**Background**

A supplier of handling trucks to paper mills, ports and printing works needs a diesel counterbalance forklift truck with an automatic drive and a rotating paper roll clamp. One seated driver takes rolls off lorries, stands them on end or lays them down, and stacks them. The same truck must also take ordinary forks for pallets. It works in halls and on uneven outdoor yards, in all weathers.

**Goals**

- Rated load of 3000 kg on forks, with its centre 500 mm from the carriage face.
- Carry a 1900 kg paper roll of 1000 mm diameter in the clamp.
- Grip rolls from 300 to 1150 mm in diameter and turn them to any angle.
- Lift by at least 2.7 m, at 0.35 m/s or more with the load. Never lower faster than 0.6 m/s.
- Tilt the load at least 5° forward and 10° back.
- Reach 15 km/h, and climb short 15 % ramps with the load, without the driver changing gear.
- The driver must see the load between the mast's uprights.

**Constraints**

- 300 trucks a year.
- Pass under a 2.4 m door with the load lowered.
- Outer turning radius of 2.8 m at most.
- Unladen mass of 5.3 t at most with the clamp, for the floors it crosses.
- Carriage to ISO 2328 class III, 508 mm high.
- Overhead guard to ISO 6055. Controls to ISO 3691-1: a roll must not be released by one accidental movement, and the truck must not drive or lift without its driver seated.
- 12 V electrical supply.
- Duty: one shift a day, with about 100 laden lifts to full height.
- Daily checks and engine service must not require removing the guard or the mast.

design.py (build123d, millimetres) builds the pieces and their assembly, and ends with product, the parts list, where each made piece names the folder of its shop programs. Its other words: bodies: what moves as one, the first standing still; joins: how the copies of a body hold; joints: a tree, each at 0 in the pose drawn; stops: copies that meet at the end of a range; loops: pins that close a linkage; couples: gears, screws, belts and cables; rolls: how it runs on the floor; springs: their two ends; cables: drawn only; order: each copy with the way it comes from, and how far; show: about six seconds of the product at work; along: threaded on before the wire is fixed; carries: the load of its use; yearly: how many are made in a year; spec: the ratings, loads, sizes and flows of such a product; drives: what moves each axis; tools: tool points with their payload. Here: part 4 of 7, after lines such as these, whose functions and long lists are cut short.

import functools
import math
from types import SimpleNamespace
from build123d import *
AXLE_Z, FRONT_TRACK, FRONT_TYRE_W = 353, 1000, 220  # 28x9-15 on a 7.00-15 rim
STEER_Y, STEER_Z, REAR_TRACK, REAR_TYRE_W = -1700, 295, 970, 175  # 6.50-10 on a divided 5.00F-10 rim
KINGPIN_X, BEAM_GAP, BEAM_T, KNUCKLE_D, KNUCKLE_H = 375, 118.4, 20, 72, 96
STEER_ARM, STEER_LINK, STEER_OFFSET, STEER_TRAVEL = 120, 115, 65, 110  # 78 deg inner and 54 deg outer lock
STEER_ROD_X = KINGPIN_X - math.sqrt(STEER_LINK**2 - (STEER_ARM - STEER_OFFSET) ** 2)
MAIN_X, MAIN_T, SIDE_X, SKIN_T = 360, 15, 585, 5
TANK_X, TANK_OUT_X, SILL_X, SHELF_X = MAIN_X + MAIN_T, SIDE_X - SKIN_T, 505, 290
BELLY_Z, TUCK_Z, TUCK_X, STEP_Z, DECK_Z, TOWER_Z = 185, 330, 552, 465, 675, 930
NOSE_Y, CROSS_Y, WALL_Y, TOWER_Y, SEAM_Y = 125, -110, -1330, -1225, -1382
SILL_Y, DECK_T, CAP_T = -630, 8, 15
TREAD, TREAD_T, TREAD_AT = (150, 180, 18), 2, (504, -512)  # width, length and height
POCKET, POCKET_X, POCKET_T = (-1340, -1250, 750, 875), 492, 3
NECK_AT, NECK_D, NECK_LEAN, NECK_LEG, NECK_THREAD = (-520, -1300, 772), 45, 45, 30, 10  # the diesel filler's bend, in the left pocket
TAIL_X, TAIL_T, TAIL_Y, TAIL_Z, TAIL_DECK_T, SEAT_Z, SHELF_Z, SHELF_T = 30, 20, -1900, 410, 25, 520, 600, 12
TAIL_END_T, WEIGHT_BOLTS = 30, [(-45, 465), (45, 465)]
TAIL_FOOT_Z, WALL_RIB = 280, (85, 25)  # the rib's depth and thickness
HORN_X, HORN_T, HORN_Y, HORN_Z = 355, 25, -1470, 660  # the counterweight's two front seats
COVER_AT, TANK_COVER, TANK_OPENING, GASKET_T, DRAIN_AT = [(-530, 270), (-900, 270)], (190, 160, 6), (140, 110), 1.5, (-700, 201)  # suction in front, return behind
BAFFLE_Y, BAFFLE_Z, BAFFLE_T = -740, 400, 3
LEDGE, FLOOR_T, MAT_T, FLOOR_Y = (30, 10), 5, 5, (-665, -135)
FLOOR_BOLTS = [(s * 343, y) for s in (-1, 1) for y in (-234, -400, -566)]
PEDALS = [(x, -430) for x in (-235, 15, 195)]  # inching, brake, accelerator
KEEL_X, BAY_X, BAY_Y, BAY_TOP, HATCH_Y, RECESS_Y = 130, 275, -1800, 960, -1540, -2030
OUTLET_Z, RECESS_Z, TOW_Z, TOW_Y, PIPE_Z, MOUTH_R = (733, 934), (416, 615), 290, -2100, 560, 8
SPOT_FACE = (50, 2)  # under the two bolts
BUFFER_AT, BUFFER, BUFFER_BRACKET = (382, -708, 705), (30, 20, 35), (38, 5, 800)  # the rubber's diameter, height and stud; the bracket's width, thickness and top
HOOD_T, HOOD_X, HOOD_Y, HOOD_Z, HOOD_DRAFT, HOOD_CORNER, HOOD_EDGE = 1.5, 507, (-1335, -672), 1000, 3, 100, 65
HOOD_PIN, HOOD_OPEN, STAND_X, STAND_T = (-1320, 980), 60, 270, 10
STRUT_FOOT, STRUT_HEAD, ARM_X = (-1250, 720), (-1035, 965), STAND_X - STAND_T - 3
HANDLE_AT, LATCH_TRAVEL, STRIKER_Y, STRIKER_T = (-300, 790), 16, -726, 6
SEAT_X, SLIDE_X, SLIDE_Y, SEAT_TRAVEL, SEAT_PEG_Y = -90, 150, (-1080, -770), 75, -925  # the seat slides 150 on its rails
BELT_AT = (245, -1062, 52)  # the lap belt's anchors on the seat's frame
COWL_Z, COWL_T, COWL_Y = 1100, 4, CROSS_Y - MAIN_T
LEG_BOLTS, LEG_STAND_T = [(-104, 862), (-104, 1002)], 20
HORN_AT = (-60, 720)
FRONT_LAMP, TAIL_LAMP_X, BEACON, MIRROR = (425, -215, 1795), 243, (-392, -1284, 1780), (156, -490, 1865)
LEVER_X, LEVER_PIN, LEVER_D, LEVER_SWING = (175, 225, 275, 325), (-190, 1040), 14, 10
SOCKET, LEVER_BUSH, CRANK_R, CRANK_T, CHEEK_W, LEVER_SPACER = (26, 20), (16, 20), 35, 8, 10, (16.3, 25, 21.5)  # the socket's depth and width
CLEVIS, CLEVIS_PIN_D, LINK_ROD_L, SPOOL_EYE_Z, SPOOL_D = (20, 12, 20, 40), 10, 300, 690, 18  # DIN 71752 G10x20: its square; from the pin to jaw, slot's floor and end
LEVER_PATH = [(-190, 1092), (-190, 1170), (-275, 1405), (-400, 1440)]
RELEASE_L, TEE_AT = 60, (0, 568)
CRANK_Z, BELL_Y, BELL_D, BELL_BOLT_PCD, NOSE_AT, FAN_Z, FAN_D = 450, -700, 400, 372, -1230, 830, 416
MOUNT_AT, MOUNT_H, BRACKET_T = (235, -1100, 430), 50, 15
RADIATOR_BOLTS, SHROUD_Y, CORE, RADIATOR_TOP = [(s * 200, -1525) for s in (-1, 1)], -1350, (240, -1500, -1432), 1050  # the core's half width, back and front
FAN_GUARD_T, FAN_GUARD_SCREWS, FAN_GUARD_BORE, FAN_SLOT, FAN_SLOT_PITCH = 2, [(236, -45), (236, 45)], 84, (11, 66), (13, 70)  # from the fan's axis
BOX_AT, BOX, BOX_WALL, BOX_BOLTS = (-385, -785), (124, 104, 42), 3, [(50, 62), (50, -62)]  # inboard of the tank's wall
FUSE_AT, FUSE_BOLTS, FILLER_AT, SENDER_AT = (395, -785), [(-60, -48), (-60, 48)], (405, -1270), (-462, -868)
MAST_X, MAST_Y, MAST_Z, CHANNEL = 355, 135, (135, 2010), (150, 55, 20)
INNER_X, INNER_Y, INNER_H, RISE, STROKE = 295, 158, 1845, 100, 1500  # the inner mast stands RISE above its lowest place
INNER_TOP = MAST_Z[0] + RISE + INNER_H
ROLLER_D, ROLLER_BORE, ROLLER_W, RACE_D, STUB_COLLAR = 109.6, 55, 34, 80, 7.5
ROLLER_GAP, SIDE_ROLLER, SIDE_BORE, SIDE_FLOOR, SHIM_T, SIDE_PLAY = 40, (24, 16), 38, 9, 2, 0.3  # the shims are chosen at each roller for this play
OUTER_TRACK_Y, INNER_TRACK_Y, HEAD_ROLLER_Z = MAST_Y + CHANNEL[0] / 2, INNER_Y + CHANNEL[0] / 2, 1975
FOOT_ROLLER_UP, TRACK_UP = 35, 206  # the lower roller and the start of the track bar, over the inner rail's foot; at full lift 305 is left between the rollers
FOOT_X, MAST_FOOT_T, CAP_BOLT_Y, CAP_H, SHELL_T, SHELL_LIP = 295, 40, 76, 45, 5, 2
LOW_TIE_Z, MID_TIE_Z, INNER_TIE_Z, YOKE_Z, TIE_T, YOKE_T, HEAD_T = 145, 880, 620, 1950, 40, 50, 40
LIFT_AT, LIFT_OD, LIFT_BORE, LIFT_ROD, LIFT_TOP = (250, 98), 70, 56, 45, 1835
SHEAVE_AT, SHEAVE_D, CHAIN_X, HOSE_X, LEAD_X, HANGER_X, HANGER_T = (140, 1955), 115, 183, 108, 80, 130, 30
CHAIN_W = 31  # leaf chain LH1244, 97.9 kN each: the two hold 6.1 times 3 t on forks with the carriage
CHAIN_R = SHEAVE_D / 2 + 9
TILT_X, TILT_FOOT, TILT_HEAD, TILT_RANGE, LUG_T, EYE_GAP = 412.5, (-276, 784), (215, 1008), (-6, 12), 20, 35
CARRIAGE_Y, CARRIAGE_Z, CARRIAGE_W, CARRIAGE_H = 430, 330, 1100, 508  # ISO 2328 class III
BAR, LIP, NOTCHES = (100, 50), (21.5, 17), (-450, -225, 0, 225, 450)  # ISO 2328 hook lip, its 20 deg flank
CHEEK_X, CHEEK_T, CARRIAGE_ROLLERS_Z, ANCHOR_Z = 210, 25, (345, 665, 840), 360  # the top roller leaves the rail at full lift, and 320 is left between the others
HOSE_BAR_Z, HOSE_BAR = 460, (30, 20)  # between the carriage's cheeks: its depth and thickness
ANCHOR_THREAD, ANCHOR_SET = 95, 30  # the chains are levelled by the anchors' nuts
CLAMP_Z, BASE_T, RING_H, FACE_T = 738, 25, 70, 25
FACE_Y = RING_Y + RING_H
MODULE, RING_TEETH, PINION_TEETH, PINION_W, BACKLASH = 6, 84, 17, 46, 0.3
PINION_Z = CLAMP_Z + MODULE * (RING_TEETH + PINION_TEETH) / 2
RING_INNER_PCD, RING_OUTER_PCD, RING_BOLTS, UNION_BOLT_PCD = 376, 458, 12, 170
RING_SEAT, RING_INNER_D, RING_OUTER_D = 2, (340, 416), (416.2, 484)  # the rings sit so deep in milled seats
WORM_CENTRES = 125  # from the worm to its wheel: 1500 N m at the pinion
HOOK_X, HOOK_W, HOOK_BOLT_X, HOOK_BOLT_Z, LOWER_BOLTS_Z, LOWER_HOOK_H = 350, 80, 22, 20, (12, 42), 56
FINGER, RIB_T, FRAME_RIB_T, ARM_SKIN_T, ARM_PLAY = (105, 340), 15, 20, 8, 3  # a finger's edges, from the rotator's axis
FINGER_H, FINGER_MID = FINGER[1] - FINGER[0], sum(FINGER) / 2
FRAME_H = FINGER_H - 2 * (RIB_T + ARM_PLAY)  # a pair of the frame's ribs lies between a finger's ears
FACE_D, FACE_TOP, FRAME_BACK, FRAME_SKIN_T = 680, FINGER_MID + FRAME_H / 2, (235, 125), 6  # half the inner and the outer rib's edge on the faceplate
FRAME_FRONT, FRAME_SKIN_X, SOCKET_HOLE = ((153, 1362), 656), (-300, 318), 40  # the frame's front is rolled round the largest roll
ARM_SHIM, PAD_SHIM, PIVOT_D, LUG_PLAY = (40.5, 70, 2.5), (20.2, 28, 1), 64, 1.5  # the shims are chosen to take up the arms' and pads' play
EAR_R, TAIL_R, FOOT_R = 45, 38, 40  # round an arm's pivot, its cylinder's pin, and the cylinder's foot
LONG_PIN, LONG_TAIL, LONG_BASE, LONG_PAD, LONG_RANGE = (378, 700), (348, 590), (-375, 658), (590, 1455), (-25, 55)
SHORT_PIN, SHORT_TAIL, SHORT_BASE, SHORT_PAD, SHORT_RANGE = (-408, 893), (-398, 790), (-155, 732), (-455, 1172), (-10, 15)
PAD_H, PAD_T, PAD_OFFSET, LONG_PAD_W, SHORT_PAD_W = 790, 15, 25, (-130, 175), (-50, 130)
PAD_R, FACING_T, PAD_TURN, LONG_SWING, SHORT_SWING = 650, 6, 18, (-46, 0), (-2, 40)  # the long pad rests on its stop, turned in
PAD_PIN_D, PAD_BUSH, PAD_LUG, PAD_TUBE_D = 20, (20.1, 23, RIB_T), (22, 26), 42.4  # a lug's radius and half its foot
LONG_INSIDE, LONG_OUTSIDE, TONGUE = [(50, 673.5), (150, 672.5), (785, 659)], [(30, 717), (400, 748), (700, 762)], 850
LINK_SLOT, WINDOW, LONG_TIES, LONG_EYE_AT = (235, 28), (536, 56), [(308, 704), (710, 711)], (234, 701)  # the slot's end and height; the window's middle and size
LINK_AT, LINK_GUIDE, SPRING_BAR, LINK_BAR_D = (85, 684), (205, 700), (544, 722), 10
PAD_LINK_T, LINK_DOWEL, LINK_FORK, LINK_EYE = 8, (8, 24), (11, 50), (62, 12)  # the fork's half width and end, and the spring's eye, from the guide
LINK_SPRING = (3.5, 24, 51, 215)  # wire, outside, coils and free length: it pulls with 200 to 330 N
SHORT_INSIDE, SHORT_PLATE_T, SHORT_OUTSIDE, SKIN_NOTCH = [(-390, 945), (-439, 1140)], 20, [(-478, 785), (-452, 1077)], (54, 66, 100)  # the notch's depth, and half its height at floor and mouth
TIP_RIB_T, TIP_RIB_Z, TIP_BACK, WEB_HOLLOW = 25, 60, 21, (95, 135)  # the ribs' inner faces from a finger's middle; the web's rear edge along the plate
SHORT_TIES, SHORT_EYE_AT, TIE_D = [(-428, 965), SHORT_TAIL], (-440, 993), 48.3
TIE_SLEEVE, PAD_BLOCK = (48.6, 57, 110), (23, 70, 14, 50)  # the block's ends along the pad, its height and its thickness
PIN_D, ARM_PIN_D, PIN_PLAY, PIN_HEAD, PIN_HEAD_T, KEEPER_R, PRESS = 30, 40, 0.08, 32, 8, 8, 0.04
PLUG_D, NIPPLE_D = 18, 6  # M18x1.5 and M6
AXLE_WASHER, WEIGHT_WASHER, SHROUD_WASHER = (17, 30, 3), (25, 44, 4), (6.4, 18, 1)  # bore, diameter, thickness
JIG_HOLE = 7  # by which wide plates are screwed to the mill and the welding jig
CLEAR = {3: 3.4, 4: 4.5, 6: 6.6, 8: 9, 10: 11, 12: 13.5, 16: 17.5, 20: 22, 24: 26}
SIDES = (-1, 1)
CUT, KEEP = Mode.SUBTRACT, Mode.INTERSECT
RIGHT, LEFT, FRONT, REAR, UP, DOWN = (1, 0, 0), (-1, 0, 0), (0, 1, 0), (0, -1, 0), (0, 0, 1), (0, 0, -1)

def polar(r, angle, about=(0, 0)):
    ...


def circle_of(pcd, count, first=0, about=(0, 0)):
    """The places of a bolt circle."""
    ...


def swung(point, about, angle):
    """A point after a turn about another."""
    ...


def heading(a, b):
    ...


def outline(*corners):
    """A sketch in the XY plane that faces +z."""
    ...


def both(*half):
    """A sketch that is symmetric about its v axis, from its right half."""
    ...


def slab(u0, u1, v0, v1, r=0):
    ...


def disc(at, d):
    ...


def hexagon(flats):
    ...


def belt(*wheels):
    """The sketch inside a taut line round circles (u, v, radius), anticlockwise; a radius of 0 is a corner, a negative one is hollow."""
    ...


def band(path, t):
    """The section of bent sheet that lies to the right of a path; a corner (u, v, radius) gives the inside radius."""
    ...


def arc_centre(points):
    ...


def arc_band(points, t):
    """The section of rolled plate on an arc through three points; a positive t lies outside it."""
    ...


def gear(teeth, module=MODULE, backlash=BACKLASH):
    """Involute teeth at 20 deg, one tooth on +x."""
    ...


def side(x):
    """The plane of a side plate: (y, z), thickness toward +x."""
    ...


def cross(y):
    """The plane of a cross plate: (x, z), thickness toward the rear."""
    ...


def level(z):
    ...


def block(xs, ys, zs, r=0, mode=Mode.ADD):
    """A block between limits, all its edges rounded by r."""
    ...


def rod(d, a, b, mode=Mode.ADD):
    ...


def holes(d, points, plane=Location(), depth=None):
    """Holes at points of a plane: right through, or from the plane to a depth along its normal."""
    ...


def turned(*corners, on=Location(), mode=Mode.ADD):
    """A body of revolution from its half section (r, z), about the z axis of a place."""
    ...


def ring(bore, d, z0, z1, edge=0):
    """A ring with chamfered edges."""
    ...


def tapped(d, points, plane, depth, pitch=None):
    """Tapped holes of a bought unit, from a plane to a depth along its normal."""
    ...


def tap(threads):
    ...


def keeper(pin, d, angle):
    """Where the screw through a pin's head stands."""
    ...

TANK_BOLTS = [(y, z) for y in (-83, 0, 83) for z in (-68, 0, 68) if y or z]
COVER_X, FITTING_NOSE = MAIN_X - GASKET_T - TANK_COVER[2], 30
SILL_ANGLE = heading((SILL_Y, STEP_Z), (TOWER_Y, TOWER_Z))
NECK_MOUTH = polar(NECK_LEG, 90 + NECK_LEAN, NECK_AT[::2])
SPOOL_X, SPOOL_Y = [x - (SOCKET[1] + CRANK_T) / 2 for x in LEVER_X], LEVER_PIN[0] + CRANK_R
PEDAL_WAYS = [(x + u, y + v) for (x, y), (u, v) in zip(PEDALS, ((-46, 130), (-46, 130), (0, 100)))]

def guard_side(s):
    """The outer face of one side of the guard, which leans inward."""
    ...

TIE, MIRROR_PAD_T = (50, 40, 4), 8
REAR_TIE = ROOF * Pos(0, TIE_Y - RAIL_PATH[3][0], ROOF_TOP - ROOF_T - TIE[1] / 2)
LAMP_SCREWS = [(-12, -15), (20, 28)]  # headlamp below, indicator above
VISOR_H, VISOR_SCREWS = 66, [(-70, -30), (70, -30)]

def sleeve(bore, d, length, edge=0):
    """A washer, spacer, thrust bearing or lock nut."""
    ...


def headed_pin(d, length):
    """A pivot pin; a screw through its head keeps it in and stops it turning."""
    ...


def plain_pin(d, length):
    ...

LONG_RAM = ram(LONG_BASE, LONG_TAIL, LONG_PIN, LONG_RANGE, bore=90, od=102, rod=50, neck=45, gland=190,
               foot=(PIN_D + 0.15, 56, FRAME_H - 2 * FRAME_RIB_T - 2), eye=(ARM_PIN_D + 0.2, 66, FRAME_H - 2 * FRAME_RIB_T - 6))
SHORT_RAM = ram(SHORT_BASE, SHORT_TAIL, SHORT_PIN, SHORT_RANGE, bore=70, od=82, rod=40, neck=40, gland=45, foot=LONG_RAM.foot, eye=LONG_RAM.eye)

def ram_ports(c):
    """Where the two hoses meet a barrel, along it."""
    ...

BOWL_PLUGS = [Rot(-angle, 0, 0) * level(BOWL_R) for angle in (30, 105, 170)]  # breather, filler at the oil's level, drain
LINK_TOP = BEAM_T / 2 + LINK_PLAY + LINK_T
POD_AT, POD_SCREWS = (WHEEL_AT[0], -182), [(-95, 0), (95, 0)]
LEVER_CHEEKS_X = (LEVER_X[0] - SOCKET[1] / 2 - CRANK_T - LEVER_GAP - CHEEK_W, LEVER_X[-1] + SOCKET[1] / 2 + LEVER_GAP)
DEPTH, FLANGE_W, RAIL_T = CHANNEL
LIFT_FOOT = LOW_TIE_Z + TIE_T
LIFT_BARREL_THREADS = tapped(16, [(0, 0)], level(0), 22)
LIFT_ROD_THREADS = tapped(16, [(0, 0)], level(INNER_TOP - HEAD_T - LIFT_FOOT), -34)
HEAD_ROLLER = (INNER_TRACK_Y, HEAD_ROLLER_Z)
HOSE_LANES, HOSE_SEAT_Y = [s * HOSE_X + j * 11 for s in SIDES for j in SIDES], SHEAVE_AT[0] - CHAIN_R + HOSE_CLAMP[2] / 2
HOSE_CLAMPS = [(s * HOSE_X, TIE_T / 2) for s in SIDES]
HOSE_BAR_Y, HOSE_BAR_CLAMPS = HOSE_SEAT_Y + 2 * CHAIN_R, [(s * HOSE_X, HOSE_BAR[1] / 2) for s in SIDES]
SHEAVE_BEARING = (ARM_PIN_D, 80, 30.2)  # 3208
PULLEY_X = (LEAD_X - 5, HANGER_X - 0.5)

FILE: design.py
def make_sheave_spacer():
    return sleeve(ARM_PIN_D + 0.5, 50, CHAIN_X - SHEAVE_BEARING[2] / 2 - HANGER_X - HANGER_T)


def make_chain_sheave():
    r, seat, half = SHEAVE_D / 2, (SHEAVE_BEARING[1] - PRESS / 2) / 2, SHEAVE_BEARING[2] / 2
    groove, face = CHAIN_W / 2 + 1, CHAIN_W / 2 + 5
    with BuildPart() as sheave:
        turned((seat - 4, -face), (r + 10, -face), (r + 10, -groove), (r, -groove), (r, groove), (r + 10, groove), (r + 10, face), (seat + 1, face), (seat, face - 1), (seat, -half), (seat - 4, -half))
    return sheave.part


def make_hose_pulley():
    r, (z0, z1) = SHEAVE_D / 2, PULLEY_X
    lanes = [(LEAD_X, 3, CHAIN_R - 3), *[(z, 8.5, r) for z in HOSE_LANES[2:]]]
    grooves = [corner for z, half, floor in lanes for corner in ((r + 10, z - half), (floor, z - half), (floor, z + half), (r + 10, z + half))]
    with BuildPart() as pulley:
        turned((ARM_PIN_D / 2 + 0.15, z0), (r + 10, z0), *grooves, (r + 10, z1), (ARM_PIN_D / 2 + 0.15, z1))
    return pulley.part


RING_TOP, SIDE_AXIS = ROLLER_GAP - 4.5, ROLLER_GAP - SIDE_PLAY - SIDE_ROLLER[0] / 2  # over the web that a stub is welded to
RACE_RIB = (RACE_D / 2 - 3, STUB_COLLAR + 7, RING_TOP - 7)


def make_roller_stub():
    """Carries a roller's inner ring outside, and its shims and side roller inside."""
    r, bore = (ROLLER_BORE + 0.02) / 2, SIDE_BORE / 2
    with BuildPart() as stub:
        turned((0, 0), (33, 0), (33, STUB_COLLAR), (r, STUB_COLLAR), (r, RING_TOP - 1), (r - 1, RING_TOP), (bore, RING_TOP), (bore, SIDE_FLOOR), (0, SIDE_FLOOR))
    return stub.part


def make_roller_ring():
    """The inner ring of a mast roller; the bearing's rollers go with it."""
    r, out, (rib, low, top) = ROLLER_BORE / 2, RACE_D / 2, RACE_RIB
    with BuildPart() as inner:
        turned((r, STUB_COLLAR), (out, STUB_COLLAR), (out, low), (rib, low), (rib, top), (out, top), (out, RING_TOP), (r, RING_TOP))
    return inner.part


def make_mast_roller():
    out, race, (rib, low, top), face = ROLLER_D / 2, RACE_D / 2 + 0.03, RACE_RIB, RING_TOP + 2
    with BuildPart() as roller:
        turned((race, face - ROLLER_W), (out, face - ROLLER_W, 2), (out, face, 2), (race, face), (race, top - 0.1), (rib + 0.1, top - 0.1), (rib + 0.1, low + 0.1), (race, low + 0.1))
    return roller.part


def make_side_carrier():
    d, width = SIDE_ROLLER
    with BuildPart() as carrier:
        rod(SIDE_BORE + PRESS / 2, (0, 0, SIDE_FLOOR + SHIM_T), (0, 0, RING_TOP))
        block((-width / 2 - 0.1, width / 2 + 0.1), (-d / 2 - 0.5, d / 2 + 0.5), (SIDE_AXIS - d / 2 - 0.5, RING_TOP), mode=CUT)
        rod(12, (-width / 2 - 1, 0, SIDE_AXIS), (width / 2 + 1, 0, SIDE_AXIS))
    return carrier.part


def make_side_roller():
    """Runs on the web of the rail opposite, and takes the side thrust."""
    d, width = SIDE_ROLLER
    with BuildPart() as roller:
        ring(12.06, d, -width / 2, width / 2, 0.5)
    return roller.part


def make_lift_barrel():
    top, r = LIFT_TOP - LIFT_FOOT, LIFT_OD / 2
    with BuildPart() as barrel:
        turned((0, 0), (r, 0), (r, top), (LIFT_ROD / 2 + 0.1, top), (LIFT_ROD / 2 + 0.1, top - 50), (LIFT_BORE / 2, top - 50), (LIFT_BORE / 2, 35), (0, 35))
        tap(LIFT_BARREL_THREADS)
    return barrel.part


def make_lift_rod():
    low, top = 35 + RISE, INNER_TOP - HEAD_T - LIFT_FOOT
    piston = LIFT_TOP - LIFT_FOOT - 50 - STROKE + RISE
    with BuildPart() as part:
        turned((0, low), (LIFT_BORE / 2 - 0.1, low), (LIFT_BORE / 2 - 0.1, piston), (LIFT_ROD / 2, piston), (LIFT_ROD / 2, top), (0, top))
        tap(LIFT_ROD_THREADS)
    return part.part


def make_chain_anchor():
    with BuildPart() as anchor:
        block((-CHAIN_W / 2 - 3, CHAIN_W / 2 + 3), (-13, 13), (0, 55), 3)
        rod(20, (0, 0, -ANCHOR_THREAD), (0, 0, 5))
    return anchor.part


def make_carriage_bar():
    """z up from its inner edge, the front face on y = 0."""
    (height, t), (lip, step) = BAR, LIP
    with BuildPart() as bar:
        extrude(side(0) * outline((0, 0), (0, height), (-lip, height), (-lip, height - step), (-t, height - step), (-t, 0)), CARRIAGE_W / 2, both=True)
        for x in NOTCHES:
            block((x - 10, x + 10), (-lip, 0), (height - 12, height), mode=CUT)
    return bar.part


def make_carriage_post():
    with BuildPart() as bar:
        extrude(slab(-20, 20, -BAR[1] / 2, BAR[1] / 2), CARRIAGE_H - 2 * BAR[0])
    return bar.part


def make_carriage_cheek():
    back, front, low, top = INNER_Y + RAIL_T + 8, CARRIAGE_Y - BAR[1], CARRIAGE_ROLLERS_Z[0] - 40, CARRIAGE_ROLLERS_Z[-1] + 48
    with BuildPart() as cheek:
        extrude(outline((back, low, 20), (290, low, 30), (front, CARRIAGE_Z), (front, CARRIAGE_Z + CARRIAGE_H - 20), (290, top, 30), (back, top, 20)), CHEEK_T)
    return cheek.part


def make_hose_bar():
    """The clamp's hoses are drawn taut over their pulleys and clamped to its rear edge; its ends are cut back past the chain anchors."""
    (depth, t), y, bay = HOSE_BAR, HOSE_BAR_Y, CHAIN_X - 37
    with BuildPart() as bar:
        extrude(both((bay, y), (bay + 10, y + 10), (CHEEK_X, y + 10), (CHEEK_X, y + depth)), t)
        holes(8, HOSE_BAR_CLAMPS, cross(y), -depth)
    return bar.part


def make_anchor_lug():
    y = SHEAVE_AT[0] + CHAIN_R
    with BuildPart() as lug:
        extrude(outline((CHAIN_X - 30, y - 22, 12), (CHEEK_X, y - 22), (CHEEK_X, y + 70), (CHAIN_X - 30, y + 25, 12)), TIE_T)
        holes(CLEAR[20], [(CHAIN_X, y)])
    return lug.part


# ================================================================ roll clamp: cross plates about the rotator's axis, ribs in (x, y)
RING_INNER_BOLTS, RING_OUTER_BOLTS = circle_of(RING_INNER_PCD, RING_BOLTS), circle_of(RING_OUTER_PCD, RING_BOLTS, 15)
UNION_BOLTS, UNION_SQUARE, UNION_BACK, SELECTOR_SCREWS = circle_of(UNION_BOLT_PCD, 3, 90), 56, -32, [(-18, -36), (18, -36)]
UNION_THREADS = tapped(6, SELECTOR_SCREWS, level(UNION_BACK), 16)
RELIEF_SEAT = Pos(0, -55, UNION_BACK - 24) * side(42)
SELECTOR_THREADS = tapped(20, [(0, 0)], RELIEF_SEAT, -24, 1.5)
PINION_AT = (0, PINION_Z - CLAMP_Z)
WORM_BOLTS = [(x, PINION_AT[1] + z) for x in (-74, 74) for z in (-25, 35)]
HOOK_LEVELS = ((1, CARRIAGE_Z + CARRIAGE_H), (-1, CARRIAGE_Z - 1))  # the lower hooks have 1 of play
HOOK_BOLTS, LOWER_BOLTS = ([(s * HOOK_X + k * HOOK_BOLT_X, z + way * row - CLAMP_Z) for s in SIDES for k in SIDES for row in rows]
                           for (way, z), rows in zip(HOOK_LEVELS, ((HOOK_BOLT_Z,), LOWER_BOLTS_Z)))
BASE_JIG, FACE_JIG = [(x, z) for x in (-285, 285) for z in (-170, 110)], [(x, z) for x in (-215, 215) for z in (-190, 190)]
RING_THREADS = tapped(12, RING_OUTER_BOLTS, level(RING_H + RING_SEAT), -30)
WORM_THREADS = tapped(12, WORM_BOLTS, level(0), -22)
PINION_BORE, KEY_W, KEY_TOP = 45, 14, 26.3  # two DIN 6885 keys 14 x 9
WORM_SPIGOT = 80
PINION_TOP = BASE_T + 9 + PINION_W
WORM_SHAFT_THREADS = tapped(12, [(0, 0)], level(PINION_TOP - 1), -28)
ARM_BUSH, HOSE_WAY_D = (ARM_PIN_D + 0.1, 48, 45), 36
CLAMP_PORTS = [[polar(along, heading(base, tail), base) for along in ram_ports(c)] for c, base, tail in ((LONG_RAM, LONG_BASE, LONG_TAIL), (SHORT_RAM, SHORT_BASE, SHORT_TAIL))]
PAD_BACK = PAD_R + FACING_T + PAD_T
PAD_REACH = PAD_BACK + PAD_OFFSET
PAD_CENTRE = (-PAD_REACH, 0)  # a pad is drawn about its pin, and faces -x


def ring_seat(bore, d):
    """It centres a ring by its outside."""
    return disc((0, 0), d + 0.1) - disc((0, 0), bore - 4)


def make_clamp_base():
    low, top = HOOK_LEVELS[1][1] - LOWER_HOOK_H - CLAMP_Z, HOOK_LEVELS[0][1] + 46 - CLAMP_Z
    with BuildPart() as base:
        extrude(both((400, low, 20), (400, low + 90, 25), (315, low + 190, 60), (315, top - 130, 60), (400, top - 65, 20), (400, top, 15), (300, top, 45), (130, PINION_AT[1] + 95, 60)), BASE_T)
        holes(130, [(0, 0)])
        holes(WORM_SPIGOT, [PINION_AT])
        extrude(level(BASE_T) * ring_seat(*RING_INNER_D), -RING_SEAT, mode=CUT)
        holes(JIG_HOLE, BASE_JIG)
        holes(12, RING_INNER_BOLTS)
        holes(10, UNION_BOLTS)
        holes(CLEAR[12], WORM_BOLTS + LOWER_BOLTS)
        holes(CLEAR[16], HOOK_BOLTS)
    return base.part


def hook(height, d, rows):
    """Fits the lip of an ISO 2328 class III bar; drawn in (y, z) from the lip's front corner."""
    with BuildPart() as part:
        extrude(outline((0, 0), (0, height), (-56, height, 18), (-56, -15), (-LIP[0] - 1, -15), (-LIP[0] - 1, 0)), HOOK_W)
        holes(d, [(row, HOOK_W / 2 + s * HOOK_BOLT_X) for s in SIDES for row in rows], side(0), -34)
    return part.part


def make_hook():
    return hook(46, 16, [HOOK_BOLT_Z])


def make_lower_hook():
    return hook(LOWER_HOOK_H, 12, LOWER_BOLTS_Z)


def make_centre_key():
    with BuildPart() as key:
        extrude(slab(-9, 9, -10, 30, 3), 20)
    return key.part


def make_gear_guard():
    with BuildPart() as guard:
        extrude(arc_band([polar(268, a) for a in (122, 270, 418)], 3), RING_H - 6)
    return guard.part


def make_pinion_guard():
    x, z = polar(274, 58)
    with BuildPart() as guard:
        extrude(band([(-x, z), (-95, PINION_AT[1] + 72, 30), (95, PINION_AT[1] + 72, 30), (x, z)], 3), RING_H - 6)
    return guard.part


def make_ring_inner():
    with BuildPart() as part:
        ring(*RING_INNER_D, -RING_SEAT, RING_H - 10)
        holes(CLEAR[12], RING_INNER_BOLTS)
        holes(20, RING_INNER_BOLTS, level(RING_H - 10), -13)
    return part.part


def make_ring_outer():
    with BuildPart() as part:
        ring(*RING_OUTER_D, 9, RING_H + RING_SEAT)
        tap(RING_THREADS)
        extrude(level(9) * Face(gear(RING_TEETH).outer_wire(), [Wire.make_circle(240)]), PINION_W)
    return part.part


def make_pinion():
    with BuildPart() as pinion:
        extrude(gear(PINION_TEETH), PINION_W)
        holes(PINION_BORE, [(0, 0)])
        block((-KEY_TOP, KEY_TOP), (-KEY_W / 2, KEY_W / 2), (0, PINION_W), mode=CUT)
    return pinion.part


def make_pinion_washer():
    with BuildPart() as washer:
        extrude(disc((0, 0), 56), 5)
        holes(CLEAR[12], [(0, 0)])
    return washer.part


def make_worm_box():
    """Bought: a self-holding worm gearbox behind the base, with the worm and its orbital motor under the wheel."""
    z, worm = PINION_AT[1], PINION_AT[1] - WORM_CENTRES
    with BuildPart() as box:
        extrude(belt((0, z, 112), (-80, worm, 20), (80, worm, 20)), -120)
        rod(86, (-125, worm, -60), (100, worm, -60))
        rod(92, (100, worm, -60), (230, worm, -60))
        rod(WORM_SPIGOT - 0.05, (*PINION_AT, 0), (*PINION_AT, 10))
        holes(50.2, [PINION_AT], level(10), -90)
        tap(WORM_THREADS)
    return box.part


def make_worm_shaft():
    with BuildPart() as shaft:
        turned((0, -79.8), (25, -79.8), (25, PINION_TOP - PINION_W), (PINION_BORE / 2, PINION_TOP - PINION_W), (PINION_BORE / 2, PINION_TOP - 1), (0, PINION_TOP - 1))
        block((0.3 - KEY_TOP, KEY_TOP - 0.3), (-KEY_W / 2, KEY_W / 2), (PINION_TOP - PINION_W + 3, PINION_TOP - 4))
        tap(WORM_SHAFT_THREADS)
    return shaft.part


def make_union_body():
    with BuildPart() as body:
        turned((0, 0.5), (60, 0.5), (60, BASE_T), (100, BASE_T), (100, BASE_T + 12), (50, BASE_T + 12), (50, BASE_T + 60), (30.1, BASE_T + 60), (30.1, 25.2), (36.1, 25.2), (36.1, 15), (0, 15))
        block((-30, 30), (-52, -20), (UNION_BACK, 5), 4)  # the face with its four ports, under the carriage's top bar
        holes(CLEAR[10], UNION_BOLTS)
        tap(UNION_THREADS)
    return body.part


def make_selector_valve():
    """Bought: it leads the clamp's two hoses to the long arm's passages, or to the short arm's while its coil is on."""
    with BuildPart() as valve:
        block((-42, 42), (-82, -20), (UNION_BACK - 48, UNION_BACK), 3)
        rod(44, (-42, -55, UNION_BACK - 24), (-105, -55, UNION_BACK - 24))
        holes(CLEAR[6], SELECTOR_SCREWS)
        tap(SELECTOR_THREADS)
    return valve.part


def make_arm_relief():
    """Bought: it spills the short arm's closing passage into its opening one at 80 bar. That is 22 kN at the pad, which the long arm, shut in, bears on any roll."""
    with BuildPart() as cartridge:
        extrude(hexagon(24), 10)
        turned((0, -20), (10, -20), (10, 30), (7, 30), (7, 42, 2), (0, 42))
    return cartridge.part


def make_union_rotor():
    with BuildPart() as rotor:
        turned((0, 15.2), (36, 15.2), (36, 25), (30, 25), (30, BASE_T + 62), (0, BASE_T + 62))
        extrude(level(BASE_T + 60.2) * slab(-UNION_SQUARE / 2, UNION_SQUARE / 2, -UNION_SQUARE / 2, UNION_SQUARE / 2, 6), 75)
    return rotor.part


def make_faceplate():
    hole = UNION_SQUARE / 2 + 0.3
    with BuildPart() as plate:
        extrude((disc((0, 0), FACE_D) & slab(-FACE_D, FACE_D, -FACE_TOP, FACE_TOP)) - slab(-hole, hole, -hole, hole, 5), FACE_T)
        extrude(ring_seat(*RING_OUTER_D), RING_SEAT, mode=CUT)
        holes(CLEAR[12], RING_OUTER_BOLTS)
        holes(JIG_HOLE, FACE_JIG)
    return plate.part


def on_front(x, depth=0):
    """A point on the frame's front, or so deep behind it."""
    centre, radius = FRAME_FRONT
    return polar(radius + depth, -math.degrees(math.acos((x - centre[0]) / radius)), centre)


def frame_rib(back, hose_ways=()):
    """It has an ear for each arm and for the long cylinder's foot; the arms' tail pins swing past its two hollow edges."""
    y, (left, right), short_r = FACE_Y + FACE_T, FRAME_SKIN_X, EAR_R - 3
    with BuildPart() as rib:
        extrude(outline((-back, y), (back, y), (255, 600, 40), (290, 645, 30), polar(EAR_R, -85, LONG_PIN), LONG_PIN, on_front(right + 30, FRAME_SKIN_T), (*on_front(0, FRAME_SKIN_T), "arc"),
                        on_front(left, FRAME_SKIN_T), polar(short_r, 70, SHORT_PIN), SHORT_PIN, polar(short_r, 250, SHORT_PIN), (-335, 820, 30), (-345, 735, 40),
                        polar(FOOT_R, 140, LONG_BASE), LONG_BASE, polar(FOOT_R, 245, LONG_BASE)), FRAME_RIB_T)
        extrude([disc(LONG_PIN, 2 * EAR_R), disc(SHORT_PIN, 2 * short_r), disc(LONG_BASE, 2 * FOOT_R)], FRAME_RIB_T)
        holes(PIVOT_D + 0.1, [LONG_PIN, SHORT_PIN])
        holes(PIN_D, [LONG_BASE, SHORT_BASE])
        holes(JIG_HOLE, [(-305, 840), (-100, 590), (220, 670)])
        for place in hose_ways:
            holes(HOSE_WAY_D, [place])
    return rib.part


def make_frame_rib():
    return frame_rib(FRAME_BACK[0], sum(CLAMP_PORTS, []))


def make_frame_cover():
    return frame_rib(FRAME_BACK[1])


def make_frame_skin():
    """Shuts the frame toward the roll; a socket reaches the faceplate's bolts through its holes."""
    with BuildPart() as skin:
        extrude(arc_band([on_front(x) for x in (FRAME_SKIN_X[0], 0, FRAME_SKIN_X[1])], FRAME_SKIN_T), FACE_TOP, both=True)
        for x, z in RING_OUTER_BOLTS:
            rod(SOCKET_HOLE, (*on_front(x, -5), z), (*on_front(x, 15), z), CUT)
    return skin.part


def on_pad(v, r=PAD_BACK):
    """A point of a pad, so far along it from its pin."""
    return PAD_CENTRE[0] + math.sqrt(r**2 - v**2), v


def on_finger(run, r):
    return polar(r, PAD_TURN - math.degrees(run / PAD_REACH), polar(-PAD_REACH, PAD_TURN, LONG_PAD))


INNER_ARC, OUTER_ARC = (arc_centre([on_finger(*p) for p in points]) for points in (LONG_INSIDE, LONG_OUTSIDE))
LINK_ENDS = on_finger(*LINK_AT), on_finger(*LINK_GUIDE)
LINK_L, PAD_LINK = math.dist(*LINK_ENDS), Pos(*LINK_ENDS[0]) * Rot(0, 0, heading(*LINK_ENDS))
SPRING_EYE = tuple((PAD_LINK * Pos(LINK_L + LINK_EYE[0], -LINK_EYE[1])).position)[:2]
SPRING_WAY = heading(SPRING_EYE, on_finger(*SPRING_BAR))
SPRING_START, SPRING_L = polar(7, SPRING_WAY, SPRING_EYE), round(math.dist(SPRING_EYE, on_finger(*SPRING_BAR)) - 7 - LINK_BAR_D / 2, 1)


def on_skin(arc, run, depth=0):
    """A point on a long finger's inner or outer face, or so far out from that face's centre."""
    centre, radius = arc
    return polar(radius + depth, heading(centre, on_finger(run, PAD_REACH)), centre)


def skin_band(arc, start, end, t, depth=0):
    return arc_band([on_skin(arc, run, depth) for run in (start, (start + end) / 2, end)], t)


def rib_tip(pin, toward, swing, turn=0, heel=45):
    """Corners round a pad's pin, from the pad's side; the pad's back meets the first and the third at the ends of its swing."""
    rear, front = (swung(on_pad(v), (0, 0), angle) for v, angle in zip((-heel, 22), sorted((-toward * a for a in swing), reverse=True)))
    corners = [rear, (3 - PAD_OFFSET, 8, 25), front, (TIP_BACK, 22, 18)]
    return [(*swung((pin[0] - toward * u, pin[1] + v), pin, turn), *r) for u, v, *r in corners]


def make_long_rib():
    """A slim blade under the finger's two skins, with a nose for the pad and an ear for pivot and cylinder."""
    inner_face, inner = ([on_skin(INNER_ARC, run, depth) for run, _ in LONG_INSIDE] for depth in (0, ARM_SKIN_T))
    outer_face, outer = ([on_skin(OUTER_ARC, run, depth) for run, _ in LONG_OUTSIDE] for depth in (0, -ARM_SKIN_T))
    with BuildPart() as rib:
        extrude(outline(inner[2], (*inner[1], "arc"), inner[0], inner_face[0], *rib_tip(LONG_PAD, -1, LONG_SWING, PAD_TURN), outer_face[0], outer[0], (*outer[1], "arc"), outer[2]), RIB_T)
        extrude(belt((*LONG_TAIL, TAIL_R), *[(*p, 0) for p in (outer_face[2], outer[2], inner[2], inner_face[2])], (*LONG_PIN, EAR_R)), RIB_T)
        holes(ARM_PIN_D, [LONG_PIN, LONG_TAIL])
        holes(PAD_PIN_D, [LONG_PAD])
        holes(JIG_HOLE, [on_finger(run, 705) for run in (420, 620)] + [(415, 660)])
    return rib.part


def make_long_inner_skin():
    """It covers both ribs, and runs on as a tongue between the frame's ribs. The pad's link works in its slot; the window reaches the spring's hook."""
    (start, _), _, (end, _) = LONG_INSIDE
    (slot, height), (window, size), cutter = LINK_SLOT, WINDOW, functools.partial(skin_band, INNER_ARC, t=20, depth=-5)
    with BuildPart() as skin:
        extrude(skin_band(INNER_ARC, start, TONGUE, ARM_SKIN_T), FINGER_H / 2, both=True)
        for way in SIDES:
            extrude(level(way * (FRAME_H / 2 - FRAME_RIB_T - ARM_PLAY)) * cutter(end, TONGUE + 10), 50, dir=(0, 0, way), mode=CUT)
        extrude(cutter(window - size / 2, window + size / 2), size / 2, both=True, mode=CUT)
        extrude(cutter(start - 10, slot - height / 2), height / 2, both=True, mode=CUT)
        rod(height, *[(*on_skin(INNER_ARC, slot - height / 2, depth), 0) for depth in (-5, 15)], CUT)
    return skin.part


def make_long_outer_skin():
    with BuildPart() as skin:
        extrude(skin_band(OUTER_ARC, LONG_OUTSIDE[0][0], LONG_OUTSIDE[2][0], -ARM_SKIN_T), FINGER_H / 2, both=True)
    return skin.part


def make_pad_link():
    """Its spring draws the pad's heel back to the finger; its fork runs on a bar between the ribs."""
    (half, end), (eye_x, eye_y), slot = LINK_FORK, LINK_EYE, LINK_BAR_D / 2 + 0.25
    with BuildPart() as link:
        extrude(belt((0, 0, 10), (LINK_L - 20, -half, 0), (LINK_L + eye_x, -half, 0), (LINK_L + end, half, 0), (LINK_L - 20, half, 0)), PAD_LINK_T)
        extrude(disc((LINK_L + eye_x, -eye_y), 13), PAD_LINK_T)
        extrude(belt((LINK_L - 3, 0, slot), (LINK_L + 90, 0, slot)), PAD_LINK_T, mode=CUT)
        holes(LINK_DOWEL[0] + 0.2, [(0, 0)])
        holes(5, [(LINK_L + eye_x, -eye_y)])
    return link.part


def make_link_bar():
    with BuildPart() as bar:
        extrude(disc((0, 0), LINK_BAR_D), FINGER_H - 2 * RIB_T)
    return bar.part


def make_link_spring():
    wire, d, *_ = LINK_SPRING
    return sleeve(d - 2 * wire, d, SPRING_L)


def make_link_lug():
    run, r = LINK_AT
    pin = polar(r, -math.degrees(run / PAD_REACH), PAD_CENTRE)
    with BuildPart() as lug:
        extrude(belt((*pin, 10), (*on_pad(pin[1] + 18), 0), (*on_pad(pin[1] - 14), 0)), PAD_LINK_T)
        holes(2 * PAD_BACK, [PAD_CENTRE])
        holes(LINK_DOWEL[0], [pin])
    return lug.part


def beside(ends, along, by):
    """A point so far along a line, and so far to its left."""
    return polar(by, heading(*ends) + 90, polar(along, heading(*ends), ends[0]))


def make_short_rib():
    """A wedge between the finger's plate and its skin, with an ear for pivot and cylinder."""
    corners = [beside(SHORT_INSIDE, 0, 0), beside(SHORT_INSIDE, 0, SHORT_PLATE_T), beside(SHORT_INSIDE, 112, SHORT_PLATE_T),
               *[beside(SHORT_OUTSIDE, along, by) for along, by in ((262, -ARM_SKIN_T), (0, -ARM_SKIN_T), (0, 0), (-ARM_SKIN_T, 0))]]
    with BuildPart() as rib:
        extrude(belt((*SHORT_TAIL, TAIL_R), (*SHORT_PIN, EAR_R), *[(*p, 0) for p in corners]), RIB_T)
        holes(ARM_PIN_D, [SHORT_PIN, SHORT_TAIL])
        holes(JIG_HOLE, [(-445, 835), (-435, 945)])
    return rib.part


def make_short_plate():
    with BuildPart() as plate:
        extrude(slab(0, math.dist(*SHORT_INSIDE), -FINGER_H / 2, FINGER_H / 2), SHORT_PLATE_T)
    return plate.part


def make_short_skin():
    """It covers both ribs, and its notch wraps the cylinders' ends."""
    (depth, floor, mouth), length = SKIN_NOTCH, math.dist(*SHORT_OUTSIDE)
    half = [(length, FINGER_H / 2), (0, FINGER_H / 2), (0, mouth), (depth - mouth + floor, mouth, 6), (depth, floor, 6)]
    with BuildPart() as skin:
        extrude(outline(*half, *[(u, -v, *r) for u, v, *r in half[::-1]]), ARM_SKIN_T)
    return skin.part


def make_tip_rib():
    """It stands on the finger's plate, from the skin to the pad's pin."""
    length, skin_end = math.dist(*SHORT_INSIDE), 144
    with BuildPart() as rib:
        extrude(outline(beside(SHORT_INSIDE, skin_end, SHORT_PLATE_T), beside(SHORT_INSIDE, length, SHORT_PLATE_T), beside(SHORT_INSIDE, length, 0),
                        *rib_tip(SHORT_PAD, 1, SHORT_SWING, heel=24), beside(SHORT_INSIDE, skin_end, SHORT_PLATE_T + 14)), TIP_RIB_T)
        holes(PAD_PIN_D, [SHORT_PAD])
    return rib.part


def make_arm_web():
    """Joins the short arm's two fingers behind the pad; its rear edge is hollow."""
    (ends, middle), front = WEB_HOLLOW, math.dist(*SHORT_INSIDE)
    with BuildPart() as web:
        extrude(outline((ends, FINGER[0]), (middle, 0, "arc"), (ends, -FINGER[0]), (front, -FINGER[0]), (front, FINGER[0])), ARM_SKIN_T)
    return web.part


def make_pivot_tube():
    """Runs through a pair of the frame's ribs, with a bush in each end and grease between them."""
    r, seat, length = PIVOT_D / 2, ARM_BUSH[1] / 2, ARM_BUSH[2]
    with BuildPart() as tube:
        turned((seat, 0), (r, 0), (r, FRAME_H), (seat, FRAME_H), (seat, FRAME_H - length), (22, FRAME_H - length), (22, length), (seat, length))
        holes(NIPPLE_D, [(0, FRAME_H / 2)], side(0), r)
    return tube.part


def make_pad_tube():
    """The barrel of the short pad's hinge, between two lugs."""
    return sleeve(PAD_TUBE_D - 8, PAD_TUBE_D, 2 * (TIP_RIB_Z - LUG_PLAY - RIB_T))


def make_arm_tie():
    return sleeve(TIE_D - 8, TIE_D, 2 * FINGER[0])


def make_tie_sleeve():
    return sleeve(*TIE_SLEEVE)


def make_lifting_eye():
    with BuildPart() as eye:
        extrude(both((52, 0), (34, 98, 18)) - slab(-20, 20, 22, 58, 10), 20)
    return eye.part


def pad_layer(reach, r, t):
    """A rolled layer of a pad, with round corners."""
    with BuildPart() as layer:
        extrude(arc_band([on_pad(v, r) for v in (reach[0], 0, reach[1])], t), PAD_H / 2, both=True)
        fillet(layer.edges().filter_by(lambda e: abs(e.length - t) < 0.01), 35)
    return layer.part


def make_long_pad():
    return pad_layer(LONG_PAD_W, PAD_R + FACING_T, PAD_T)


def make_short_pad():
    return pad_layer(SHORT_PAD_W, PAD_R + FACING_T, PAD_T)


def make_long_facing():
    """Rough-top rubber, bonded on: it holds paper with a friction of 0.6, which is 30 kN on the two pads at the least grip."""
    return pad_layer(LONG_PAD_W, PAD_R, FACING_T)


def make_short_facing():
    return pad_layer(SHORT_PAD_W, PAD_R, FACING_T)


def make_pad_block():
    near, far, height, t = PAD_BLOCK
    with BuildPart() as part:
        extrude(outline(on_pad(near), (*on_pad((near + far) / 2), "arc"), on_pad(far), (height - PAD_OFFSET - 4, far), (height - PAD_OFFSET, near)), t)
    return part.part


def make_pad_lug():
    with BuildPart() as lug:
        extrude(belt((0, 0, PAD_LUG[0]), (*on_pad(PAD_LUG[1]), 0), (*on_pad(-PAD_LUG[1]), 0)), RIB_T)
        holes(2 * PAD_BACK, [PAD_CENTRE])
        holes(PAD_BUSH[1], [(0, 0)])
    return lug.part


def make_tilt_pin():
    return headed_pin(PIN_D, 2 * LUG_T + EYE_GAP - 1)


def make_kingpin():
    return headed_pin(PIN_D, BEAM_GAP + 2 * BEAM_T)


def make_arm_pin():
    """Pressed flush into both ears of a finger, as its pivot or for its cylinder."""
    return plain_pin(ARM_PIN_D + PRESS, FINGER_H - 1)


def make_long_pad_pin():
    return plain_pin(PAD_PIN_D + PRESS, FINGER_H - 1)


def make_short_pad_pin():
    return plain_pin(PAD_PIN_D + PRESS, 2 * (TIP_RIB_Z + TIP_RIB_T) - 1)


def make_foot_pin():
    return plain_pin(PIN_D + PRESS, FRAME_H - 1)


# ================================================================ where the copies stand; of a pair the left one comes first
def at(point, way, x_dir=None):
    """A place at a point, its z along a way."""
    return Plane(point, x_dir=x_dir, z_dir=way).location


def on(plane, points, z=0, under=False):
    """Places at points of a plane; under: turned over, as a bolt that goes in from below."""
    return [plane * Pos(*p, z) * Rot(180 * under, 0, 0) for p in points]


def pair(x, t):
    """Two side plates, x from the middle."""
    return [side(-x - t), side(x)]


def flipped(z, t):
    """Two level plates: the one drawn, and the same turned over for the left side."""
    return [level(z + t) * Rot(0, 180, 0), level(z)]


def across(x, y, z, x_dir=FRONT):
    """Two places that look outward, x from the middle."""
    return [at((s * x, y, z), (s, 0, 0), x_dir) for s in SIDES]


def stacked(planes, z=0, points=((0, 0),), under=False):
    return [place for plane in planes for place in on(plane, points, z, under)]


def tiers(planes, *heights):
    return [plane * level(z) for plane in planes for z in heights]


def keeper_screws(pins, d):
    return stacked(pins, PIN_HEAD_T, [keeper((0, 0), d, 0)])


def facing(y):
    """The plane of a clamp plate: about the rotator's axis, thickness forward."""
    return at((0, y, CLAMP_Z), FRONT, LEFT)


HOME = [Location()]
AXLES, SPINDLES = across(0, 0, AXLE_Z), across(KINGPIN_X, STEER_Y, STEER_Z)
BEAM = Pos(0, STEER_Y, STEER_Z)
KNUCKLES = [BEAM * Pos(s * KINGPIN_X, 0) for s in SIDES]
LINKS = [BEAM * Pos(*a) * Rot(0, 0, heading(a, b)) for a, b in [((s * STEER_ROD_X, -STEER_OFFSET), (s * KINGPIN_X, -STEER_ARM)) for s in SIDES]]
KINGPINS = [k * level(BEAM_GAP / 2 + BEAM_T) * Rot(0, 0, 90 + s * 90) for s, k in zip(SIDES, KNUCKLES)]
LINK_PINS = stacked(LINKS, LINK_TOP, [(0, 0), (STEER_LINK, 0)])
SLOPE = (0, *polar(1, SILL_ANGLE))
LAMP_PLATES = [Pos(s * FRONT_LAMP[0], *FRONT_LAMP[1:]) for s in SIDES]
HEADLAMPS, INDICATORS = ([p * Pos(s * u, v) for s, p in zip(SIDES, LAMP_PLATES)] for u, v in LAMP_SCREWS)
VISORS = [REAR_TIE * Pos(s * TAIL_LAMP_X, -TIE[0] / 2) for s in SIDES]
TAIL_LAMPS = stacked(VISORS, VISOR_H - 3)

BOX_PLACE, FUSE_PLACE, POD_PLACE = Pos(*BOX_AT, DECK_Z), Pos(*FUSE_AT, DECK_Z), Pos(*POD_AT, COWL_Z)
PEDAL_PLACES = on(level(DECK_Z), PEDALS)
TANK_PORTS = [at((s * COVER_X, *port), (-s, 0, 0), FRONT) for s in SIDES for port in COVER_AT]  # fuel out and back, oil out and back
TANK_COVERS = stacked(TANK_PORTS, -TANK_COVER[2])
FUEL_CAP = at((NECK_MOUTH[0], NECK_AT[1], NECK_MOUTH[1]), (NECK_MOUTH[0] - NECK_AT[0], 0, NECK_MOUTH[1] - NECK_AT[2]), FRONT)
TRAYS = flipped(POCKET[2] - POCKET_T, POCKET_T) + flipped(POCKET[3], POCKET_T)
BUFFERS, HINGES = [Pos(s * BUFFER_AT[0], *BUFFER_AT[1:]) for s in SIDES], across(STAND_X, *HOOD_PIN)
SOCKETS = [Pos(x - SOCKET[1] / 2, *LEVER_PIN) * side(0) for x in LEVER_X]
LEVER_SHAFT, TEE = at((LEVER_CHEEKS_X[0], *LEVER_PIN), LEFT, UP), cross(COWL_Y) * Pos(*TEE_AT)
SPOOLS = [Pos(x, SPOOL_Y, SPOOL_EYE_Z) for x in SPOOL_X]
CLEVISES = SPOOLS + [Pos(x, SPOOL_Y, LEVER_PIN[1]) * Rot(180, 0, 0) for x in SPOOL_X]
CLEVIS_PINS = [at(p.position + Vector(CLEVIS[0] / 2, 0, 0), RIGHT, FRONT) for p in CLEVISES]
TWIN_CLAMPS = on(level(MID_TIE_Z) * cross(HOSE_SEAT_Y), HOSE_CLAMPS) + on(level(HOSE_BAR_Z) * cross(HOSE_BAR_Y), HOSE_BAR_CLAMPS)
BELTS = [Pos(SEAT_X, 0, HOOD_Z) * place for place in across(*BELT_AT)]
KNOBS = [at((x, *LEVER_PATH[3]), (0, *polar(1, heading(*LEVER_PATH[2:])))) for x in LEVER_X]
HORN = at((HORN_AT[0], CROSS_Y, HORN_AT[1]), FRONT, LEFT)
FAN_GUARDS = [level(FAN_Z) * cross(SHROUD_Y + FAN_GUARD_T) * Rot(0, 0, 90 - s * 90) for s in SIDES]
STRUT_X = ARM_X - 5.2
TILT_OUT_X = TILT_X + EYE_GAP / 2 + LUG_T
TILT_PINS = across(TILT_OUT_X, *TILT_FOOT, DOWN) + across(TILT_OUT_X, *TILT_HEAD, REAR)
STUBS = (stacked(across(MAST_X - RAIL_T, *HEAD_ROLLER), under=True) + across(INNER_X, OUTER_TRACK_Y, MAST_Z[0] + RISE + FOOT_ROLLER_UP)
         + [p for z in CARRIAGE_ROLLERS_Z for p in across(CHEEK_X + CHEEK_T, INNER_TRACK_Y, z)])
SHEAVES = across(0, *SHEAVE_AT)
FEET = [level(AXLE_Z) * p for p in pair(FOOT_X, MAST_FOOT_T)]
LIFTS = [Pos(s * LIFT_AT[0], LIFT_AT[1], LIFT_FOOT) for s in SIDES]
ANCHORS = [Pos(s * CHAIN_X, SHEAVE_AT[0] + way * CHAIN_R, z + TIE_T + ANCHOR_SET) for way, z in ((-1, MID_TIE_Z), (1, ANCHOR_Z)) for s in SIDES]
FINGERS = [level(CLAMP_Z + way * FINGER_MID) for way in SIDES]
RIBS = tiers(FINGERS, -FINGER_H / 2, FINGER_H / 2 - RIB_T)
FRAME_RIBS = tiers(FINGERS, -FRAME_H / 2, FRAME_H / 2 - FRAME_RIB_T)
PIVOTS = [f * Pos(*pin, -FRAME_H / 2) * Rot(0, 0, nipple) for pin, nipple in ((LONG_PIN, -30), (SHORT_PIN, 235)) for f in FINGERS]
LONG_PAD_PLACE, SHORT_PAD_PLACE = Pos(*LONG_PAD, CLAMP_Z) * Rot(0, 0, PAD_TURN), Pos(*SHORT_PAD, CLAMP_Z) * Rot(0, 180, 0)
PAD_HINGES = [([f * Pos(*pin) * Rot(0, 0, turn) for f in FINGERS], inside - LUG_PLAY) for pin, turn, inside in ((LONG_PAD, PAD_TURN, FINGER_H / 2 - RIB_T), (SHORT_PAD, 180, TIP_RIB_Z))]
PAD_LUGS = [place for hinges, z in PAD_HINGES for place in tiers(hinges, -z, z - RIB_T)]
LINK_SPRINGS = [f * at((*SPRING_START, 0), (*polar(1, SPRING_WAY), 0)) for f in FINGERS]
LONG_RAMS, SHORT_RAMS = ([f * c.place * Rot(90 + way * 90, 0, 0) for way, f in zip(SIDES, FINGERS)] for c in (LONG_RAM, SHORT_RAM))
WORM_SHAFT = facing(CARRIAGE_Y) * Pos(*PINION_AT) * Rot(0, 0, 90)


def skin_places(ends, inward, planes=FINGERS):
    way = polar(1, heading(*ends))
    return [plane * at((*ends[0], 0), (*polar(1, heading(*ends) + inward), 0), (*way, 0)) for plane in planes]


def hook_places(way, z):
    return [Pos(0, CARRIAGE_Y, z) * Rot(0, 90 - way * 90, 0) * side(way * s * HOOK_X - HOOK_W / 2) for s in SIDES]


places = {
    # frame
    "Main plate": pair(MAIN_X, MAIN_T), "Front cross member": [cross(CROSS_Y)], "Rear wall": [cross(WALL_Y)],
    "Wall rib": [level(TAIL_FOOT_Z)], "Shelf gusset": flipped(SHELF_Z, SHELF_T), "Weight horn": pair(HORN_X, HORN_T), "Tower": flipped(DECK_Z, TOWER_Z - CAP_T - DECK_Z),
    "Leg stand": [guard_side(s) * place for s, place in zip(SIDES, (side(COWL_T), side(-COWL_T - LEG_STAND_T)))],
    "Left side skin": HOME, "Right side skin": HOME, "Left fender": HOME, "Right fender": HOME,
    "Step plate": flipped(STEP_Z - SKIN_T, SKIN_T), "Step wall": flipped(STEP_Z, DECK_Z - DECK_T - STEP_Z),
    "Step tread": [Pos(s * TREAD_AT[0], TREAD_AT[1], STEP_Z) for s in SIDES],
    "Sill": [at((x, SILL_Y, STEP_Z), (0, -SLOPE[2], SLOPE[1]), SLOPE) for x in (-SILL_X, TANK_OUT_X)],
    "Fuel tank top": [level(DECK_Z - DECK_T)], "Oil tank top": [level(DECK_Z - DECK_T)], "Tower cap": flipped(TOWER_Z - CAP_T, CAP_T),
    "Left pocket": [level(sum(POCKET[2:]) / 2)], "Right pocket": [level(sum(POCKET[2:]) / 2)], "Filler tray": TRAYS[:1], "Pocket tray": TRAYS[1:], "Tank baffle": [cross(BAFFLE_Y)],
    "Tilt lug": tiers([side(s * TILT_X) for s in SIDES], -EYE_GAP / 2 - LUG_T, EYE_GAP / 2), "Lug spacer": pair(TILT_X - EYE_GAP / 2, EYE_GAP),
    "Tail plate": pair(TAIL_X, TAIL_T), "Tail deck": [level(TAIL_Z)], "Tail end": [cross(TAIL_Y)], "Radiator shelf": [level(SHELF_Z)],
    "Engine bracket": flipped(MOUNT_AT[2] - BRACKET_T, BRACKET_T),
    "Floor ledge": [at((s * MAIN_X, sum(FLOOR_Y) / 2, DECK_Z - FLOOR_T), (0, -s, 0), (-s, 0, 0)) for s in SIDES],
    "Hood stand": pair(STAND_X, STAND_T), "Strut lug": [side(ARM_X)], "Striker": [cross(STRIKER_Y)],
    "Floor plate": [level(DECK_Z - FLOOR_T)], "Floor hatch": [level(DECK_Z - FLOOR_T)], "Floor mat": [level(DECK_Z)], "Floor bolt": on(level(DECK_Z), FLOOR_BOLTS),
    "Floor grommet": on(level(DECK_Z - FLOOR_T), PEDAL_WAYS),
    "Tank cover": [*TANK_COVERS[:2], TANK_COVERS[3]], "Suction cover": TANK_COVERS[2:3], "Tank gasket": stacked(TANK_COVERS, -GASKET_T), "Tank bolt": stacked(TANK_PORTS, 0, TANK_BOLTS),
    "Tank fitting": TANK_PORTS[::3], "Fuel return": TANK_PORTS[1:2], "Suction fitting": TANK_PORTS[2:3], "Strainer": TANK_PORTS[:1], "Oil strainer": TANK_PORTS[2:3], "Return filter": TANK_PORTS[3:],
    "Fuel sender": [Pos(*SENDER_AT, DECK_Z)],
    "Oil plug": [at((s * MAIN_X, *DRAIN_AT), (-s, 0, 0)) for s in SIDES] + [level(AXLE_Z) * place for place in BOWL_PLUGS[1:]], "Breather": [level(AXLE_Z) * BOWL_PLUGS[0]],
    "Filler cap": [Pos(*FILLER_AT, DECK_Z)], "Filler neck": HOME, "Fuel cap": [FUEL_CAP],
    # counterweight, hood, seat
    "Counterweight": HOME, "Weight washer": on(cross(RECESS_Y + SPOT_FACE[1]), WEIGHT_BOLTS), "Weight bolt": on(cross(RECESS_Y + SPOT_FACE[1]), WEIGHT_BOLTS, WEIGHT_WASHER[2]),
    "Tow pin": [Pos(0, TOW_Y, RECESS_Z[0])],
